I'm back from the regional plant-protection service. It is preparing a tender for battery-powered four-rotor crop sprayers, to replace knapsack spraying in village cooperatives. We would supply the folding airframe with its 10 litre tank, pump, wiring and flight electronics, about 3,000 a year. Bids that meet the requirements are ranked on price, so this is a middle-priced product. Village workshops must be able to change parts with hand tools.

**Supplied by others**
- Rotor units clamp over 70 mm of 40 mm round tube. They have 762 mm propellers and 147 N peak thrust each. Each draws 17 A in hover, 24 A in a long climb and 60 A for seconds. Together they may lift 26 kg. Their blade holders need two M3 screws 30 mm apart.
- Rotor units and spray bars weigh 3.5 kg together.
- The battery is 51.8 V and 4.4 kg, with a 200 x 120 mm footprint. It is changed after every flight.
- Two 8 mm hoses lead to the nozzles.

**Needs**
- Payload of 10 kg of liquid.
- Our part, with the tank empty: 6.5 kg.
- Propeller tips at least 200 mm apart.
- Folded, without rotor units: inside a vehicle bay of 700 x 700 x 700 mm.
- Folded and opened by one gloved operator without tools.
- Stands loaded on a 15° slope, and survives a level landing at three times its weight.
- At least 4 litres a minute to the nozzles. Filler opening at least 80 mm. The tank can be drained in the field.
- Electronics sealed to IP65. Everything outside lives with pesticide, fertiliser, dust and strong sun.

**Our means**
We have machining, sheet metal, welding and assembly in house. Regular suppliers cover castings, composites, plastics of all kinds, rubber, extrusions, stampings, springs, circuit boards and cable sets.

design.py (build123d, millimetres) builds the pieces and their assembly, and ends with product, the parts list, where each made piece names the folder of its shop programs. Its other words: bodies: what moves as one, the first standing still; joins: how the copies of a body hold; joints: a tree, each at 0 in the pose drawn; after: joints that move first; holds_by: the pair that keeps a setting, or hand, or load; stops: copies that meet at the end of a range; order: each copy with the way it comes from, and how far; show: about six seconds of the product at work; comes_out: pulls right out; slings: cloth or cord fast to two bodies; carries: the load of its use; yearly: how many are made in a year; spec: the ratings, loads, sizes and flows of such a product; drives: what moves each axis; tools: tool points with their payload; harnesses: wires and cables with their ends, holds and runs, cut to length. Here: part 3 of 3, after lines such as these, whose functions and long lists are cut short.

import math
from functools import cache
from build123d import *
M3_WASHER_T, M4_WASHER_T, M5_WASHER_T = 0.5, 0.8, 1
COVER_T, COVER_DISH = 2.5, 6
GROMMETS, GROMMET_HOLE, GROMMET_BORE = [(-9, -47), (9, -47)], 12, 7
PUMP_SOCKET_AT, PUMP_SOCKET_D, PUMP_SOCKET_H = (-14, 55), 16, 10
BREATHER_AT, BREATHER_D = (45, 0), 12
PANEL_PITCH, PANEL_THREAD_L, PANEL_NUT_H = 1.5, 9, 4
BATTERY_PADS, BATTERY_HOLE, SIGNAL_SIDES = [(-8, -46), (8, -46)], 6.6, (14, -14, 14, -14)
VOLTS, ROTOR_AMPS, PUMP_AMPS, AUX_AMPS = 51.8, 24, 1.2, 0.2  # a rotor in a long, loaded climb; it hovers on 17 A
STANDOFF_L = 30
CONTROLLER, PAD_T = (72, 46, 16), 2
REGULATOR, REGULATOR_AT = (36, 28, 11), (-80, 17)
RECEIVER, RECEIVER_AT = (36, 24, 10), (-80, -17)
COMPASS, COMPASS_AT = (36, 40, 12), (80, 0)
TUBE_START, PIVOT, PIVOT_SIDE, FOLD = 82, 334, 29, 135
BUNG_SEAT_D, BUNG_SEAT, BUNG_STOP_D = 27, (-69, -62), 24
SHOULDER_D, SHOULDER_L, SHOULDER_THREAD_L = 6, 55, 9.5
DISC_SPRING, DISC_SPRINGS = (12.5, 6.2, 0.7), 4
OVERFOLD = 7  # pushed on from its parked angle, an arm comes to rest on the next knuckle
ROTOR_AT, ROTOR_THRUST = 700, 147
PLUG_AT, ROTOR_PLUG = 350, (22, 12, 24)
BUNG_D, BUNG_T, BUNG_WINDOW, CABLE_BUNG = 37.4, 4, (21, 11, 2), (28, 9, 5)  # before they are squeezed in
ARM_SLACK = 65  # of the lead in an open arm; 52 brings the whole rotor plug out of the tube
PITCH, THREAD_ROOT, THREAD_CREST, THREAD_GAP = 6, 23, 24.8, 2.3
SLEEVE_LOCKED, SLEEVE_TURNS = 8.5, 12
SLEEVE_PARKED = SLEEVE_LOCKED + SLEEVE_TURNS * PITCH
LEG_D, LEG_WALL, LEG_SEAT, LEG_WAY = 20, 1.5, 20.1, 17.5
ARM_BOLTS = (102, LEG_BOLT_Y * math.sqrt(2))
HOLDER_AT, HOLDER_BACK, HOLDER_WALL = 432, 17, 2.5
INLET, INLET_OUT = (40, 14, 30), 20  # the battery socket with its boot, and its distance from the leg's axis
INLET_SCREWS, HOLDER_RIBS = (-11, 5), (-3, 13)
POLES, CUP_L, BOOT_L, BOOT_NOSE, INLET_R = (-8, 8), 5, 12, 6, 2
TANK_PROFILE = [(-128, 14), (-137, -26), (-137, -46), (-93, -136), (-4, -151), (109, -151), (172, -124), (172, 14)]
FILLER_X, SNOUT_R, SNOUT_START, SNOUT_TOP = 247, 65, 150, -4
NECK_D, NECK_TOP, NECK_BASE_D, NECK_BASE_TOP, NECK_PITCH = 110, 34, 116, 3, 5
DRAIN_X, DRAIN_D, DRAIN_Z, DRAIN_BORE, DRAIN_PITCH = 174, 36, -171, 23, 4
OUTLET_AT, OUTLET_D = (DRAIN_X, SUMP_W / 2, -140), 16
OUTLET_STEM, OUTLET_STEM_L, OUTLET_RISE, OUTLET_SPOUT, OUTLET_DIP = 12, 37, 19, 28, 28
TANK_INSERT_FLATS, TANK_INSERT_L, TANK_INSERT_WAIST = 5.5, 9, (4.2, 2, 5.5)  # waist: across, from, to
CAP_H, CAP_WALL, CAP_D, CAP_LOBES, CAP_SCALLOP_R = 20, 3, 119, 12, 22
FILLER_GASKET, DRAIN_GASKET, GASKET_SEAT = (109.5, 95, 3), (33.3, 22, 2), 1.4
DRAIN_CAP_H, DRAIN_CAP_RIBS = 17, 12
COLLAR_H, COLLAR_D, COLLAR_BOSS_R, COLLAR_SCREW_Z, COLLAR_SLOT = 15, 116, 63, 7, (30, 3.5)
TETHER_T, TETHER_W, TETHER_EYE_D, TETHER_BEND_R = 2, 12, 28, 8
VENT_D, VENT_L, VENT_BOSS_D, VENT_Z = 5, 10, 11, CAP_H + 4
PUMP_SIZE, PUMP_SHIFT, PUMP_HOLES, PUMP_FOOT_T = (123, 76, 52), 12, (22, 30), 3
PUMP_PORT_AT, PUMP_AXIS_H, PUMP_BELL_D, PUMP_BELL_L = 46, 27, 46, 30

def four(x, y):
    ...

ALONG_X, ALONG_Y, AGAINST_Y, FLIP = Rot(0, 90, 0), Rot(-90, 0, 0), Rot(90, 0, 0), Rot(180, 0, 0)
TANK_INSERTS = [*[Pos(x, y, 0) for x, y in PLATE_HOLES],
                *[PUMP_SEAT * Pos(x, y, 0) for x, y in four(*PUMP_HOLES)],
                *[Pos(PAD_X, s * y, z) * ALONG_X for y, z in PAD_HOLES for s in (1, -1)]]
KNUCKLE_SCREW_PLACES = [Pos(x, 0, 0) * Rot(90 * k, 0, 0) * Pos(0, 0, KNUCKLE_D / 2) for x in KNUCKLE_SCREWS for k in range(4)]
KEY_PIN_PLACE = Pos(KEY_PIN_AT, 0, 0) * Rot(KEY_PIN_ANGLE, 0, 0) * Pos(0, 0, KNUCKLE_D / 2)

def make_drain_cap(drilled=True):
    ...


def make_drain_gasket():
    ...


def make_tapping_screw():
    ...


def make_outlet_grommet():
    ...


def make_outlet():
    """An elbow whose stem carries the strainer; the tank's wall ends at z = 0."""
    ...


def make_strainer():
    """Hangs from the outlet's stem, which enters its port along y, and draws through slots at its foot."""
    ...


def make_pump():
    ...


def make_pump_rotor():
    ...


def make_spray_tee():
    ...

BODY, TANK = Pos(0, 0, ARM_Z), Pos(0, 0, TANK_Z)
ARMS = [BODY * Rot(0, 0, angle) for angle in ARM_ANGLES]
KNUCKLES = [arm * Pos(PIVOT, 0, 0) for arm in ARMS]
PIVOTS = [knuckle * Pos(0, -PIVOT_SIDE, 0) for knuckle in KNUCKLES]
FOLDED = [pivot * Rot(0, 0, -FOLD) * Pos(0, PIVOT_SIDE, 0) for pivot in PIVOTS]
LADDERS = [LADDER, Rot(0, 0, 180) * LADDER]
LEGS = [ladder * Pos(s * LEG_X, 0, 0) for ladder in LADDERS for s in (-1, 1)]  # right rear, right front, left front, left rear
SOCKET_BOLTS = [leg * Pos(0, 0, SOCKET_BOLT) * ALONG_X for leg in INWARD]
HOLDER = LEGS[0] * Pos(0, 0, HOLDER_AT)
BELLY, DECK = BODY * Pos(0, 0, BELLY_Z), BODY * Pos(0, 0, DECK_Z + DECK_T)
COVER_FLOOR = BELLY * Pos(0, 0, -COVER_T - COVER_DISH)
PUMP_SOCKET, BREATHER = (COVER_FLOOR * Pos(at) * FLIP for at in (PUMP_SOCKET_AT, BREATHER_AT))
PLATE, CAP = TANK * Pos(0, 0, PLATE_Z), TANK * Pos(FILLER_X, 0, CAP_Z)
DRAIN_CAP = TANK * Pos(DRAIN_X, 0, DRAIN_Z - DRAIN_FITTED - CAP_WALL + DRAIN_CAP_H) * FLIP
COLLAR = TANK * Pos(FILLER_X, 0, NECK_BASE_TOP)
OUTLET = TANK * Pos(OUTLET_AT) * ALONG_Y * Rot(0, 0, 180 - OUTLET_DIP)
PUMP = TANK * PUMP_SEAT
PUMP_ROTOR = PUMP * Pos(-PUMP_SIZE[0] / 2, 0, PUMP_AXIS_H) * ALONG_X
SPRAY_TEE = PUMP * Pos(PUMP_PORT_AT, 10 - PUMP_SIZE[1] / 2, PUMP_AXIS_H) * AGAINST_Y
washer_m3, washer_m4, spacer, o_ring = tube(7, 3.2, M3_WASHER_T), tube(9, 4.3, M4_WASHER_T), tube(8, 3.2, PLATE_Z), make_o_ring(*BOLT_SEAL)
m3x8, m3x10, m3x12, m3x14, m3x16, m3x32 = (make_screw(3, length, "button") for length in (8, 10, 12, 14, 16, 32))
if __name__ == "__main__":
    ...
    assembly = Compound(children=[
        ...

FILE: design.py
        COLLAR * Pos(COLLAR_BOSS_R + TETHER_T, 0, COLLAR_SCREW_Z) * ALONG_X * make_tapping_screw(),  # Tether screw-1
        DRAIN_CAP * make_drain_cap(),  # Drain cap-1
        DRAIN_CAP * Pos(0, 0, DRAIN_CAP_H - CAP_WALL - DRAIN_GASKET[2]) * make_drain_gasket(),  # Drain gasket-1
        OUTLET * make_outlet_grommet(),  # Outlet grommet-1
        OUTLET * make_outlet(),  # Outlet-1
        TANK * Pos(DRAIN_X, 0, OUTLET_AT[2]) * make_strainer(),  # Strainer-1
        PUMP * make_pump(),  # Pump-1
        PUMP_ROTOR * make_pump_rotor(),  # Pump rotor-1
        *[PUMP * Pos(x, y, PUMP_FOOT_T) * washer_m3 for x, y in four(*PUMP_HOLES)],  # Pump washer
        *[PUMP * Pos(x, y, PUMP_FOOT_T + M3_WASHER_T) * m3x8 for x, y in four(*PUMP_HOLES)],  # Pump screw
        SPRAY_TEE * make_spray_tee(),  # Spray tee-1
    ])


# ---------------------------------------------------------------- product

def spot(place, x=0, y=0, z=0):
    return [round(v, 3) for v in (place * Pos(x, y, z)).position]


def way(place, x=0, y=0, z=0):
    return [round(v, 6) for v in (place * Pos(x, y, z)).position - place.position]


def copies(name, count, lot=0):
    """The names of a piece's copies in one of several equal lots."""
    return [f"{name}-{lot * count + k + 1}" for k in range(count)]


def put(names, side, travel):
    return {"put": names if isinstance(names, list) else [names], "from": side, "travel": travel}


def thread(male, d, pitch, start, end):
    return {"male": male, "d": d, "pitch": pitch, "from": start, "to": end}


def made(name, material, finish, **more):
    return {name: {"folder": name.lower().replace(" ", "_"), "material": material, "finish": finish, **more}}


ABOVE, BELOW, FRONT, BACK = [0, 0, 1], [0, 0, -1], [1, 0, 0], [-1, 0, 0]
NYLON, ALLOY, EPDM, FKM = "PA6-GF30", "aluminium 6061-T6", "rubber EPDM", "rubber FKM"
LAMINATE = "phenolic laminate"
STAINLESS = {"material": "stainless steel 304", "finish": "stainless steel"}
DARK, BLACK, NATURAL, ANODISED = "#3a3b3c plastic", "#232325 plastic", "#c9c9cb plastic", "#3c3c3f anodised"


def arm_steps(k):
    n, fixed, folded = k + 1, KNUCKLES[k], FOLDED[k]
    screws, bushes = copies("Knuckle screw", 8, k), copies("Pivot bush", 4, k)
    knuckle = [{"put": [f"Knuckle-{n}"]}, put(bushes[0], ABOVE, 10), put(bushes[1], BELOW, 10),
               put(copies("Knuckle insert", 2, k), way(fixed, y=1), 12)]
    inner = [{"put": [f"Inner tube-{n}"]}, put(f"Nut ring-{n}", way(fixed, 1), 65), put(f"Key pin-{n}", way(fixed * KEY_PIN_PLACE, z=1), 12),
             {"group": f"knuckle {n}", "steps": knuckle}, put(f"@knuckle {n}", way(fixed, 1), 70),
             *[put(screws[i::4], way(fixed * KNUCKLE_SCREW_PLACES[i], z=1), 12) for i in range(4)], put(f"Root ring-{n}", way(fixed, -1), 100)]
    leaf = [{"put": [f"Hinge leaf-{n}"]}, put(bushes[2], ABOVE, 10), put(bushes[3], BELOW, 10)]
    sleeve = [{"put": [f"Lock sleeve-{n}"]}, put(f"Sleeve ring-{n}", way(folded, 1), 10)]
    outer = [{"put": [f"Outer tube-{n}"]}, put(f"Tube liner-{n}", way(folded, -1), 55),
             {"group": f"leaf {n}", "steps": leaf}, put(f"@leaf {n}", way(folded, y=-1), 30), put(copies("Leaf screw", 2, k), way(folded, y=-1), 15),
             {"group": f"lock sleeve {n}", "steps": sleeve}, put(f"@lock sleeve {n}", way(folded, 1), 335)]
    return [{"group": f"inner arm {n}", "steps": inner}, put(f"@inner arm {n}", way(fixed, 1), 95),
            {"group": f"outer arm {n}", "steps": outer}]


def pivot_steps(k):
    n = k + 1
    return [put(f"@outer arm {n}", way(FOLDED[k], y=1), 50), put(f"Pivot bolt-{n}", ABOVE, 75),
            *[put(name, BELOW, 15) for name in (*copies("Disc spring", DISC_SPRINGS, k), f"Pivot washer-{n}", f"Pivot nut-{n}")]]


def lead_steps(k):
    """An arm's lead comes from the bench with all its plugs on. It is fed in from the tip, past the arm bolts, which are already in."""
    n, out = k + 1, way(FOLDED[k], 1)
    return [{"group": f"rotor plug {n}", "steps": [{"put": [f"Rotor plug-{n}"]}, put(f"Tube bung-{n}", out, 20)]},
            put(f"@rotor plug {n}", out, 60), put(f"Cable bung-{n}", way(KNUCKLES[k], 1), 140)]


def ladder_steps(k):
    ladder, n = LADDERS[k], k + 1
    up, out, inward = way(ladder, z=1), way(ladder, y=-1), way(ladder, y=1)
    ends = [way(ladder, -1), way(ladder, 1)]
    steps = [{"put": [f"Skid-{n}"]}, *[put(tee, end, 210) for tee, end in zip(copies("Skid tee", 2, k), ends)],
             *[put(foot, end, 60) for foot, end in zip(copies("Foot", 2, k), ends)], put(copies("Leg", 2, k), up, 30),
             put(copies("Skid bolt", 4, k), out, 40), put(copies("Skid nut", 4, k), inward, 15),
             put(copies("Rung tee", 2, k), up, 400), put(copies("Hanger tee", 2, k), up, 180), put(copies("Rung", 2, k), up, 30),
             put(copies("Rung bolt", 4, k), out, 25), put(copies("Rung nut", 4, k), inward, 15)]
    if k == 0:
        steps += [put("Plug holder-1", up, 100), put("Holder bolt-1", FRONT, 20), put("Holder nut-1", BACK, 15),
                  put("Socket boot-1", BACK, 50), put("Battery socket-1", BACK, 50), put(copies("Socket screw", 2), out, 15)]
    return [{"group": f"ladder {n}", "steps": steps}, put(f"@ladder {n}", way(ladder, z=-1), 45)]


TANK_STEPS = [
    {"put": ["Tank-1", *copies("Tank insert", len(TANK_INSERTS))]},  # the tank leaves its mould with the inserts shut in it
    put(copies("Plate spacer", 4), ABOVE, 15), put("Battery plate-1", ABOVE, 30), put("Battery stop-1", ABOVE, 20),
    put(copies("Plate screw", 2) + copies("Stop screw", 2), ABOVE, 20),
    {"put": ["Strainer-1"], "path": [[0, 0, 105], [FILLER_X - DRAIN_X, 0, 0], [0, 0, 110]]},
    put("Outlet grommet-1", way(OUTLET, z=1), 15), put("Outlet-1", way(OUTLET, z=1), 60),
    {"group": "drain cap", "steps": [{"put": ["Drain cap-1"]}, put("Drain gasket-1", ABOVE, 20)]},
    {**put("@drain cap", BELOW, 25), "lead": DRAIN_PITCH, "at": spot(DRAIN_CAP)},
    put("Neck collar-1", ABOVE, 40),
    {"group": "filler cap", "steps": [{"put": ["Filler cap-1"]}, put("Filler gasket-1", BELOW, 25), put("Tether-1", ABOVE, 45),
                                      put("Vent-1", ABOVE, 15)]},
    {**put("@filler cap", ABOVE, 40), "lead": NECK_PITCH, "at": spot(CAP)}, put("Tether screw-1", FRONT, 15),
    put(["Pump-1", "Pump rotor-1"], way(PUMP, z=1), 30), *[put(copies(name, 4), way(PUMP, z=1), 60) for name in ("Pump washer", "Pump screw")],
    put("Spray tee-1", way(SPRAY_TEE, z=1), 15),
    put(copies("Tank bracket", 4), ABOVE, 45), put(copies("Tank sleeve", 4), BELOW, 45),
    put(copies("Tank washer", 4), BELOW, 30), put(copies("Tank bolt", 4), BELOW, 60)]

ORDER = [
    {"put": ["Body-1"]}, put(copies("Canopy insert", 8) + copies("Board insert", 4), ABOVE, 35),
    put(copies("Cover insert", 8) + copies("Leg insert", 12), BELOW, 30),
    put("Power board-1", ABOVE, 40), put(copies("Standoff", 4), ABOVE, 35),
    *[step for k in range(4) for step in arm_steps(k)], *[step for k in range(4) for step in pivot_steps(k)],
    put("Cover seal-1", BELOW, 25),
    {"group": "lower cover", "steps": [{"put": ["Lower cover-1"]}, put([*copies("Grommet", 2), "Pump socket-1", "Breather-1"], BELOW, 15),
                                       put(["Pump socket nut-1", "Breather nut-1"], ABOVE, 15)]},
    put("@lower cover", BELOW, 25), put(copies("Cover screw", 8), BELOW, 25),
    put(copies("Bolt seal", 8), BELOW, 20), put(copies("Leg socket", 4) + copies("Arm washer", 4), BELOW, 25),
    put(copies("Leg screw", 12) + copies("Arm bolt", 8), BELOW, 75), put(copies("Arm nut", 8), ABOVE, 20),
    *[step for k in range(4) for step in lead_steps(k)], *ladder_steps(0), *ladder_steps(1),
    *[put(f"{name}-{n}", way(at, z=s), travel) for n, at in enumerate(SOCKET_BOLTS, 1) for name, s, travel in (("Leg bolt", -1, 40), ("Leg nut", 1, 15))],
    *[put(copies(name, 2, k), way(LADDERS[k], s), 25) for name, s in (("Pinch bolt", 1), ("Pinch nut", -1)) for k in range(2)],
    {"group": "tank", "steps": TANK_STEPS}, put("@tank", BELOW, 80),
    *[put(copies(name, 2, k), way(LADDERS[k], y=-1), 45) for name in ("Bracket washer", "Bracket bolt") for k in range(2)],
    put("Controller deck-1", ABOVE, 20), put(copies("Deck screw", 4), ABOVE, 15),
    put(["Damping pad-1", "Regulator-1", "Radio receiver-1", "Satellite receiver-1"], ABOVE, 20), put("Flight controller-1", ABOVE, 20),
    put("Canopy seal-1", ABOVE, 40), put("Canopy-1", ABOVE, 45),
    put(copies("Sealing washer", 8), ABOVE, 40), put(copies("Canopy screw", 8), ABOVE, 40)]

# Every steel nut is self-locking; screws in inserts and tapped metal are set with threadlocker, which no join names
STANDARD = {"ISO7380 M3x8": ["Canopy screw", "Cover screw", "Deck screw", "Knuckle screw", "Pump screw"],
            "ISO7380 M3x10": ["Socket screw"], "ISO7380 M3x12": ["Stop screw"], "ISO7380 M3x14": ["Holder bolt"],
            "ISO7380 M3x16": ["Rung bolt"], "ISO7380 M3x32": ["Skid bolt"], "ISO7380 M4x35": ["Bracket bolt", "Leg bolt"], "ISO7380 M5x35": ["Tank bolt"],
            "ISO10642 M3x8": ["Leaf screw"], "ISO10642 M3x10": ["Plate screw"], "ISO4762 M4x12": ["Leg screw"], "ISO4762 M4x16": ["Pinch bolt"],
            "ISO4762 M4x60": ["Arm bolt"], "ISO2338 3x8": ["Key pin"], "TAPPING 2.9x8": ["Tether screw"],
            "ISO10511 M3": ["Rung nut", "Skid nut", "Holder nut"], "ISO10511 M4": ["Arm nut", "Pinch nut", "Leg nut"], "ISO7040 M5": ["Pivot nut"],
            "NYLON M3": ["Sealing washer"], "ORING 40x1.5": ["Sleeve ring"], "ORING 4x1.5": ["Bolt seal"],
            "ISO7089 M3": ["Pump washer"], "ISO7089 M4": ["Arm washer", "Bracket washer"], "ISO7089 M5": ["Pivot washer"], "INSERT M4x8": ["Leg insert"],
            "INSERT M3x6": ["Canopy insert", "Cover insert", "Board insert", "Knuckle insert"]}

PIECES = {
    **made("Body", NYLON, DARK), **made("Canopy", "ASA", "#f5201c plastic"), **made("Lower cover", NYLON, DARK),
    **made("Power board", "FR4", BLACK), **made("Controller deck", LAMINATE, BLACK),
    **made("Inner tube", ALLOY, ANODISED), **made("Root ring", EPDM, "black rubber"), **made("Knuckle", NYLON, DARK),
    **made("Pivot bush", "brass C360", "brass"), **made("Hinge leaf", NYLON, DARK), **made("Outer tube", ALLOY, ANODISED),
    **made("Tube liner", ALLOY, ANODISED), **made("Lock sleeve", NYLON, BLACK), **made("Tube bung", EPDM, "black rubber"),

    **made("Nut ring", ALLOY, ANODISED), **made("Cable bung", EPDM, "black rubber"), **made("Socket boot", EPDM, "black rubber"),
    **made("Leg socket", NYLON, DARK), **made("Leg", ALLOY, ANODISED), **made("Rung tee", NYLON, DARK), **made("Hanger tee", NYLON, DARK),
    **made("Rung", ALLOY, ANODISED), **made("Skid tee", NYLON, DARK), **made("Skid", ALLOY, ANODISED), **made("Foot", EPDM, "black rubber"),
    **made("Plug holder", NYLON, BLACK), **made("Tank bracket", "aluminium 6063-T6", "#232325 anodised"), **made("Tank sleeve", **STAINLESS),
    **made("Tank", "HDPE", NATURAL), **made("Filler cap", "PP", BLACK), **made("Drain cap", "PP", DARK),  # UV-stabilised grades
    **made("Filler gasket", "foam", "black foam"), **made("Drain gasket", FKM, "black rubber"), **made("Tether", EPDM, "black rubber"),
    **made("Neck collar", "PP", BLACK), **made("Battery plate", "aluminium 5052-H32", "#1c1c1e anodised"), **made("Battery stop", NYLON, BLACK),
    **{name: {"bought": size, **(STAINLESS if size.startswith(("ISO", "TAPPING")) else {})} for size, names in STANDARD.items() for name in names},
    "Canopy seal": {"bought": "silicone sponge strip 1.9 x 2.7, joined to a ring of 1055", "material": "foam", "finish": "black foam", "grams": 3},
    "Cover seal": {"bought": "silicone sponge strip 1.9 x 2.7, joined to a ring of 530", "material": "foam", "finish": "black foam", "grams": 1.5},
    "Grommet": {"bought": f"cable grommet {GROMMET_BORE} x {GROMMET_HOLE} x {COVER_T}", "material": EPDM, "finish": "black rubber", "grams": 0.9},
    **{name: {"bought": kind, "material": "PA6", "finish": BLACK, "grams": grams,
              "threads": [thread(True, d, PANEL_PITCH, [0, 0, 0], [0, 0, -PANEL_THREAD_L])]}
       for name, kind, d, grams in (("Pump socket", "M12 panel socket, 4 poles, 250 V 4 A, IP67", PUMP_SOCKET_D, 8),
                                    ("Breather", "membrane vent M12 x 1.5, IP67", BREATHER_D, 2))},
    **{name: {"bought": f"nylon gland locknut M{d} x {PANEL_PITCH}", "material": "PA6", "finish": BLACK, "grams": 0.6,
              "threads": [thread(False, d, PANEL_PITCH, [0, 0, 0], [0, 0, PANEL_NUT_H])]}
       for name, d in (("Pump socket nut", PUMP_SOCKET_D), ("Breather nut", BREATHER_D))},
    "Pivot bolt": {"bought": f"shoulder screw {SHOULDER_D} x {SHOULDER_L}, M5", **STAINLESS, "grams": 16,
                   "threads": [thread(True, 5, 0.8, [0, 0, -SHOULDER_L], [0, 0, -SHOULDER_L - SHOULDER_THREAD_L])]},
    "Disc spring": {"bought": "disc spring 12.5 x 6.2 x 0.7, free height 1, to DIN 2093", "material": "stainless spring steel 301",
                    "finish": "stainless steel", "grams": 0.5},
    "Tank washer": {"bought": "large washer 5.3 x 15 x 1.2, to DIN 9021", **STAINLESS, "grams": 1.5},
    "Outlet grommet": {"bought": "tank grommet 12 x 16 x 3", "material": FKM, "finish": "black rubber", "grams": 1},
    "Standoff": {"bought": "hexagon spacer M3 x 30, male and female", "material": ALLOY, "finish": "aluminium", "grams": 2,
                 "threads": [thread(True, 3, 0.5, [0, 0, 0], [0, 0, -7]), thread(False, 3, 0.5, [0, 0, STANDOFF_L], [0, 0, STANDOFF_L - 9])]},
    "Tank insert": {"bought": "closed-end hexagon mould-in insert M3 x 9", "material": "stainless steel 316", "finish": "stainless steel", "grams": 1,
                    "threads": [thread(False, 3, 0.5, [0, 0, 0], [0, 0, 1 - TANK_INSERT_L])]},
    "Plate spacer": {"bought": "nylon spacer 8 x 3.2 x 2", "material": "PA6", "finish": BLACK, "grams": 0.1},
    "Damping pad": {"bought": "self-adhesive damping foam pad", "material": "foam", "finish": "grey foam", "grams": 2},
    "Flight controller": {"bought": "agricultural flight controller 5 V 3 W with gyros and barometer", "finish": "aluminium", "grams": 85},
    "Regulator": {"bought": "avionics power module, 100 V in, 5 V 3 A out", "finish": "black paint", "grams": 25},
    "Radio receiver": {"bought": "2.4 GHz radio receiver 5 V 0.5 W", "finish": BLACK, "grams": 12},
    "Satellite receiver": {"bought": "GNSS receiver with compass 5 V 0.8 W", "finish": BLACK, "grams": 30},
    "Battery socket": {"bought": "two-pole anti-spark battery socket 110 A (300 A for seconds), 8 mm contacts, two M3 fixings",
                       "material": "PA6", "finish": BLACK, "grams": 30,
                       "threads": [thread(False, 3, 0.5, [x + HOLDER_BACK, -INLET[1] / 2, 0], [x + HOLDER_BACK, 1, 0]) for x in INLET_SCREWS]},
    "Rotor plug": {"bought": "XT90 (2+2) female connector, 45 A (90 A for seconds)", "material": "PA6", "finish": BLACK, "grams": 9},
    "Vent": {"bought": "tank breather valve M5", "material": "PP", "finish": DARK, "grams": 2,
             "threads": [thread(True, VENT_D, 0.8, [0, 0, 0], [0, 0, -VENT_L])]},
    "Outlet": {"bought": "push-in tank elbow for 12 mm hose", "material": "acetal (POM)", "finish": BLACK, "grams": 12},
    "Strainer": {"bought": "angled suction strainer with a 12 mm push-in port", "material": "PP", "finish": BLACK, "grams": 7},
    "Spray tee": {"bought": "push-in tee for two 8 mm hoses", "material": "acetal (POM)", "finish": BLACK, "grams": 8},
    "Pump": {"bought": "diaphragm pump 5 L/min with brushless motor 44-61 V 60 W", "finish": BLACK, "grams": 318},
    "Pump rotor": {"bought": "diaphragm pump 5 L/min with brushless motor 44-61 V 60 W", "finish": "black paint", "grams": 70}}

JOINS = [
    *[[name, "Body-1", "press"] for piece, count in (("Canopy insert", 8), ("Cover insert", 8), ("Board insert", 4), ("Leg insert", 12))
      for name in copies(piece, count)],
    *[[name, f"Knuckle-{k + 1}", "press"] for k in range(4) for name in copies("Knuckle insert", 2, k) + copies("Pivot bush", 2, 2 * k)],
    *[[name, f"Hinge leaf-{k + 1}", "press"] for k in range(4) for name in copies("Pivot bush", 2, 2 * k + 1)],
    *[[f"{a}-{n}", f"{b}-{n}", how] for n in range(1, 5)
      for a, b, how in (("Root ring", "Inner tube", "press"), ("Hinge leaf", "Outer tube", "glue"), ("Tube bung", "Outer tube", "press"),
                        ("Rotor plug", "Tube bung", "press"), ("Leg socket", "Leg", "clamp"), ("Rung tee", "Leg", "clamp"),
                        ("Hanger tee", "Leg", "clamp"), ("Nut ring", "Inner tube", "glue"), ("Key pin", "Nut ring", "press"),
                        ("Cable bung", "Nut ring", "press"))],
    *[[name, f"Skid-{k + 1}", "press"] for k in range(2) for name in copies("Foot", 2, k)],
    *[[name, "Controller deck-1", "glue"] for name in ("Damping pad-1", "Regulator-1", "Radio receiver-1", "Satellite receiver-1")],
    ["Flight controller-1", "Damping pad-1", "glue"], ["Plug holder-1", "Leg-1", "clamp"],
    ["Neck collar-1", "Tank-1", "snap"], ["Strainer-1", "Outlet-1", "press"],
    ["Outlet grommet-1", "Tank-1", "press"], ["Outlet-1", "Outlet grommet-1", "press"], ["Spray tee-1", "Pump-1", "press"]]


# Supply: a 14S battery (51.8 V) plugs into the socket on the right rear leg; pulling it isolates everything.
# Loaded, it gives 69 A in hover, 78 A when nearly flat, 97 A in a long climb and 241 A for seconds.
# Flight power has no fuse, since one that blew would drop the aircraft; the battery brings its own protection.
#   VBAT   110 A socket -> 16 mm2 pair -> board J5, J6 -> J1 to J4 (24 A each, 60 A for seconds) -> 12 AWG pair -> each rotor plug
#   VPUMP  2.5 A fuse -> J7 (1.2 A) -> 22 AWG tail -> M12 socket in the lower cover -> 4 x 0.34 cable -> the pump's own controller
#   VAUX   2 A fuse -> J8 (0.2 A) -> regulator -> 5 V, 1 A -> flight controller -> radio and satellite receivers
# Both fuses break 1500 A. The surge diode clamps at 97 V, under the 100 V of regulator and capacitors.
# Pulses: flight controller -> J14 -> J9 to J12 (rotors) and J7 (pump), each on a pair beside its power wires.
# Rotor units, battery and nozzles are not part of the frame. The arms' leads, the pump and the avionics are fitted ready for them
def socket_on_board(ref, **more):
    return {"board": "Power board-1", "ref": ref, **more}


def port(copy, by, place, at, out, row):
    return {"on": copy, "by": by, "at": spot(place, *at), "out": way(place, *out), "row": way(place, *row)}


def arm_harness(k):
    n, side, folded = k + 1, math.copysign(10, SIGNAL_SIDES[k]), FOLDED[k]
    root = BUNG_SEAT[0] + CABLE_BUNG[2] / 2
    bight = PIVOTS[k] * Rot(0, 0, -FOLD / 2)  # the lead crosses a folded hinge in the open
    return {"name": f"Arm {n}", "after": f"@rotor plug {n}",
            "ends": {"power": socket_on_board(f"J{n}"), "pulse": socket_on_board(f"J{n + 8}"),
                     "rotor": {**port(f"Tube bung-{n}", "XT90 4", folded, (PLUG_AT, 0, 0), BACK, ABOVE), "drawn": f"Rotor plug-{n}"}},
            "holds": {"fork": {"at": spot(ARMS[k], 117, side, 4), "along": way(ARMS[k], 1)},
                      "root": {"by": f"Cable bung-{n}", "at": spot(KNUCKLES[k], root), "along": way(ARMS[k], 1), "after": f"Cable bung-{n}"}},
            "runs": [{"via": ["power", 52, spot(ARMS[k], ARM_BOLTS[0], side, 6), "fork"], "cover": "braid"},
                     {"via": ["pulse", 65, "fork"], "cover": "twisted"},
                     {"via": ["fork", 152, "root", PLUG_AT - root + ARM_SLACK, spot(KNUCKLES[k], -12), spot(bight, y=27), spot(folded),
                              spot(folded, 150), "rotor"], "cover": "braid"}],
            "wires": [["GND", "power.1", "rotor.1", "AWG12 black silicone", ROTOR_AMPS], ["VBAT", "power.2", "rotor.2", "AWG12 red silicone", ROTOR_AMPS],
                      [f"M{n}", "pulse.1", "rotor.3", "AWG26 white silicone", 0.01], ["GND", "pulse.2", "rotor.4", "AWG26 black silicone", 0.01]]}


def battery_lead(k, net, colour, length, points):
    """Soldered to the board on the bench. Cover, holder and boot are threaded over its free end, which is then soldered to the socket."""
    boot = INLET[0] - HOLDER_BACK - BOOT_L
    return {"name": f"Battery {colour}", "after": "Power board-1",
            "ends": {"board": socket_on_board(f"J{k + 5}", out=BELOW),
                     "socket": {**port("Battery socket-1", "solder", HOLDER, (boot + CUP_L, -INLET_OUT, POLES[k]), FRONT, ABOVE), "after": "@ladder 1"}},
            "holds": {"grommet": {"by": f"Grommet-{k + 1}", "at": spot(COVER_FLOOR, *GROMMETS[k], COVER_T / 2), "along": BELOW, "after": "@lower cover"},
                      "boot": {"by": "Socket boot-1", "at": spot(HOLDER, boot + BOOT_L + BOOT_NOSE / 2, -INLET_OUT, POLES[k]), "along": BACK,
                               "after": "@ladder 1"}},
            "runs": [["board", 38, "grommet", length, *points, "boot", 9, "socket"]],
            "wires": [[net, "board.1", "socket.1", f"16 mm2 {colour} silicone", 4 * ROTOR_AMPS + PUMP_AMPS + AUX_AMPS]]}


def module_lead(name, copy, at, length, y, nets):
    """A short lead from a module on the deck to the facing end of the flight controller."""
    s, by = math.copysign(1, at[0]), f"JST GH {len(nets)}"
    return {"name": name, "after": "Flight controller-1",
            "ends": {"module": port(copy, by, DECK, (at[0] - s * length / 2, at[1], 6), (-s, 0, 0), (0, 1, 0)),
                     "controller": port("Flight controller-1", by, DECK, (s * CONTROLLER[0] / 2, y, PORT_Z), (s, 0, 0), (0, 1, 0))},
            "runs": [{"via": ["module", round(abs(at[0]) - length / 2 - CONTROLLER[0] / 2 - 4), "controller"], "cover": "twisted"}],
            "wires": [[net, f"module.{pin}", f"controller.{pin}", f"AWG26 {colour} PTFE", amps] for pin, (net, colour, amps) in enumerate(nets, 1)]}


PORT_Z = PAD_T + CONTROLLER[2] / 2
PULSES = [("M3", "yellow"), ("M2", "orange"), ("PUMP", "blue"), ("GND", "black"), ("M1", "white"), ("M4", "green")]
PUMP_CORES = [("VPUMP", "brown", PUMP_AMPS), ("PUMP", "white", 0.01), ("GND", "blue", PUMP_AMPS), ("GND", "black", 0.01)]
HARNESSES = [
    *[arm_harness(k) for k in range(4)],
    battery_lead(0, "VBAT", "red", 165, [[-12, -75, 464], [-10, -108, 462], [-2, -142, 436]]),
    battery_lead(1, "GND", "black", 155, [[9, -68, 460], [10, -115, 448], [-8, -145, 439]]),
    {"name": "Pump tail", "after": "@lower cover",  # it rises beside the board, and is plugged from above
     "ends": {"board": socket_on_board("J7"), "socket": port("Pump socket-1", "lead", PUMP_SOCKET, (0, 0, -PANEL_THREAD_L), BELOW, FRONT)},
     "runs": [{"via": ["socket", 95, spot(BODY, -14, 68, 4), spot(BODY, -12, 60, 36), "board"], "cover": "sleeve"}],
     "wires": [[net, f"board.{pin}", f"socket.{pin}", f"AWG22 {colour}", amps] for pin, (net, colour, amps) in enumerate(PUMP_CORES, 1)]},
    {"name": "Pump lead", "after": "@tank",
     "ends": {"plug": {**port("Pump socket-1", "M12 4", PUMP_SOCKET, (0, 0, PUMP_SOCKET_H), ABOVE, FRONT), "exit": [0, 1, 0]},
              "pump": port("Pump-1", "lead", PUMP, (10, -PUMP_BELL_D / 2, PUMP_AXIS_H), (0, -1, 0), FRONT)},
     "holds": {"tank": {"by": "tape", "on": "Tank-1", "at": spot(TANK, TANK_PROFILE[1][0] - 2.4, 85, -36), "along": [0, -1, -1]},
               **{name: {"tie": "Leg-4", "at": spot(LEGS[3], 0, LEG_D / 2 + 2.6, z), "along": way(LEGS[3], z=-1)}
                  for name, z in (("upper tie", 440), ("lower tie", 415))}},
     "runs": [["plug", 100, "upper tie", 25, "lower tie", 150, [-88, 128, 384], [-134, 116, 372], "tank", 95, [-155, 45, 300], "pump"]],
     "cables": [{"kind": "4x0.34 PUR cable", "d": 4.7, "from": "plug", "to": "pump",
                 "cores": [[net, str(pin), str(pin), colour, amps] for pin, (net, colour, amps) in enumerate(PUMP_CORES, 1)]}]},
    {"name": "Suction hose", "after": "@tank",
     "ends": {"tank": {"on": "Outlet-1", "by": "fitting", "at": spot(OUTLET, OUTLET_SPOUT, 0, OUTLET_RISE), "out": way(OUTLET, 1)},
              "pump": {"on": "Pump-1", "by": "fitting", "at": spot(PUMP, PUMP_PORT_AT, PUMP_SIZE[1] / 2, PUMP_AXIS_H), "out": way(PUMP, y=1)}},
     "runs": [["tank", 300, [90, 62, 182], [-60, 59, 180], "pump"]],
     "cables": [{"kind": "PU hose 12x8 white", "d": 12, "from": "tank", "to": "pump"}]},
    {"name": "Regulator input", "after": "Flight controller-1",
     "ends": {"board": socket_on_board("J8"),
              "regulator": port("Regulator-1", "lead", DECK, (REGULATOR_AT[0] + 8, REGULATOR_AT[1] + REGULATOR[1] / 2, 6), (0, 1, 0), FRONT)},
     "runs": [{"via": ["board", 108, spot(DECK, -10, 46, 8), spot(DECK, -51, 48, 6), "regulator"], "cover": "twisted"}],
     "wires": [["GND", "board.1", "regulator.1", "AWG20 black silicone", AUX_AMPS], ["VAUX", "board.2", "regulator.2", "AWG20 red silicone", AUX_AMPS]]},
    {"name": "Pulse lead", "after": "Flight controller-1",
     "ends": {"board": socket_on_board("J14"),
              "controller": port("Flight controller-1", "JST GH 6", DECK, (0, -CONTROLLER[1] / 2, PORT_Z), (0, -1, 0), FRONT)},
     "runs": [["board", 60, spot(DECK, 0, -38, -10), spot(DECK, 0, -46, 2), "controller"]],
     "wires": [[net, f"board.{pin}", f"controller.{pin}", f"AWG26 {colour} PTFE", 0.01] for pin, (net, colour) in enumerate(PULSES, 1)]},
    module_lead("Regulator output", "Regulator-1", REGULATOR_AT, REGULATOR[0], 12,
                [("+5V", "red", 0.5), ("+5V", "red", 0.5), ("VSENSE", "white", 0.01), ("GND", "black", 0.5), ("GND", "black", 0.5)]),
    module_lead("Radio lead", "Radio receiver-1", RECEIVER_AT, RECEIVER[0], -12, [("+5V", "red", 0.1), ("SBUS", "white", 0.01), ("GND", "black", 0.1)]),
    module_lead("Satellite lead", "Satellite receiver-1", COMPASS_AT, COMPASS[0], 0,
                [("+5V", "red", 0.2), ("CANH", "yellow", 0.01), ("CANL", "green", 0.01), ("GND", "black", 0.2)])]

FILLER_OFF, DRAIN_OFF = 1140, 1170  # degrees that lift each cap clear of its neck

product = {
    "name": "Folding airframe of a 10 litre crop-spraying quadcopter",
    "yearly": 3000,
    "pieces": PIECES,
    "bodies": {"frame": ["Body-1"],
               **{f"arm {n}": [f"{name}-{n}" for name in ("Outer tube", "Hinge leaf", "Tube liner", "Tube bung", "Rotor plug")]
                  + copies("Leaf screw", 2, n - 1) + copies("Pivot bush", 2, 2 * n - 1) for n in range(1, 5)},
               **{f"sleeve {n}": [f"Lock sleeve-{n}", f"Sleeve ring-{n}"] for n in range(1, 5)},
               "filler cap": ["Filler cap-1", "Filler gasket-1", "Vent-1"],
               "drain cap": ["Drain cap-1", "Drain gasket-1"],
               "pump rotor": ["Pump rotor-1"]},
    "joins": JOINS,
    "joints": [
        *[{"name": f"fold {n}", "type": "hinge", "on": "frame", "moves": f"arm {n}", "at": spot(at), "axis": ABOVE, "range": [-OVERFOLD, FOLD],
           "holds_by": [f"Pivot bush-{4 * n}", f"Knuckle-{n}"]} for n, at in enumerate(PIVOTS, 1)],
        # a sleeve slides freely for the first 32 mm, and only then meets its thread
        *[{"name": f"lock {n}", "type": "screw", "on": f"arm {n}", "moves": f"sleeve {n}", "at": spot(at, SLEEVE_PARKED), "axis": way(at, -1),
           "pitch": PITCH, "range": [0, 360 * SLEEVE_TURNS], "after": {f"fold {n}": FOLD}, "comes_out": True,
           "holds_by": [f"Sleeve ring-{n}", f"Outer tube-{n}"]} for n, at in enumerate(FOLDED, 1)],
        {"name": "filler", "type": "screw", "on": "frame", "moves": "filler cap", "at": spot(CAP), "axis": ABOVE, "pitch": NECK_PITCH,
         "range": [0, FILLER_OFF], "comes_out": True},
        {"name": "drain", "type": "screw", "on": "frame", "moves": "drain cap", "at": spot(DRAIN_CAP), "axis": BELOW, "pitch": DRAIN_PITCH,
         "range": [0, DRAIN_OFF], "comes_out": True},
        {"name": "pump", "type": "hinge", "on": "frame", "moves": "pump rotor", "at": spot(PUMP_ROTOR, z=PUMP_BELL_L), "axis": way(PUMP_ROTOR, z=1)}],
    "stops": [{"joint": f"{joint} {n}", "at": at, "between": [f"{piece}-{n}", f"Knuckle-{knuckle}"]} for n in range(1, 5)
              for joint, at, piece, knuckle in (("fold", -OVERFOLD, "Outer tube", n - 1 or 4), ("fold", FOLD, "Hinge leaf", n),
                                                ("lock", 360 * SLEEVE_TURNS, "Lock sleeve", n))],
    "slings": [["Tether-1", "frame", "filler cap"]],
    # the pump's torque is that of 47 W at 3000 rpm
    "drives": [{"joint": "pump", "by": ["Pump-1", "Pump rotor-1"], "rated": 0.15, "peak": 0.3, "speed": 18000}],
    "tools": [{"on": "Tank-1", "at": spot(TANK, 25, 0, -65), "payload_kg": 10}],
    "carries": [{"on": ["Tank-1"], "newtons": 100}, {"on": ["Battery plate-1"], "newtons": 43}],
    "harnesses": HARNESSES,
    "order": ORDER,
    "show": [{"move": {"filler": FILLER_OFF}, "seconds": 0.8}, {"move": {"filler": 0}, "seconds": 0.8},
             {"move": {f"fold {n}": FOLD for n in range(1, 5)}, "seconds": 2},
             {"move": {f"lock {n}": 360 * SLEEVE_TURNS for n in range(1, 5)}, "seconds": 2},
             {"move": {"pump": 3600}, "seconds": 1.2, "steady": True}],
    "spec": {"size": [620, 620, 600], "grams": 6540, "volts": VOLTS, "ip": 65,
             # a rotor's peak thrust, which acts with the arm open and locked: 45 N m and 27 MPa where the tube leaves the lock
             "loads": [{"on": "Outer tube-1", "newtons": ROTOR_THRUST, "way": ABOVE, "at": spot(FOLDED[0], ROTOR_AT - PIVOT)}],
             "flows": [{"of": "water", "bar": 0.02, "in": spot(TANK, FILLER_X, 0, NECK_TOP - 10),
                        "out": spot(OUTLET, OUTLET_SPOUT - 3, 0, OUTLET_RISE)}]},
}
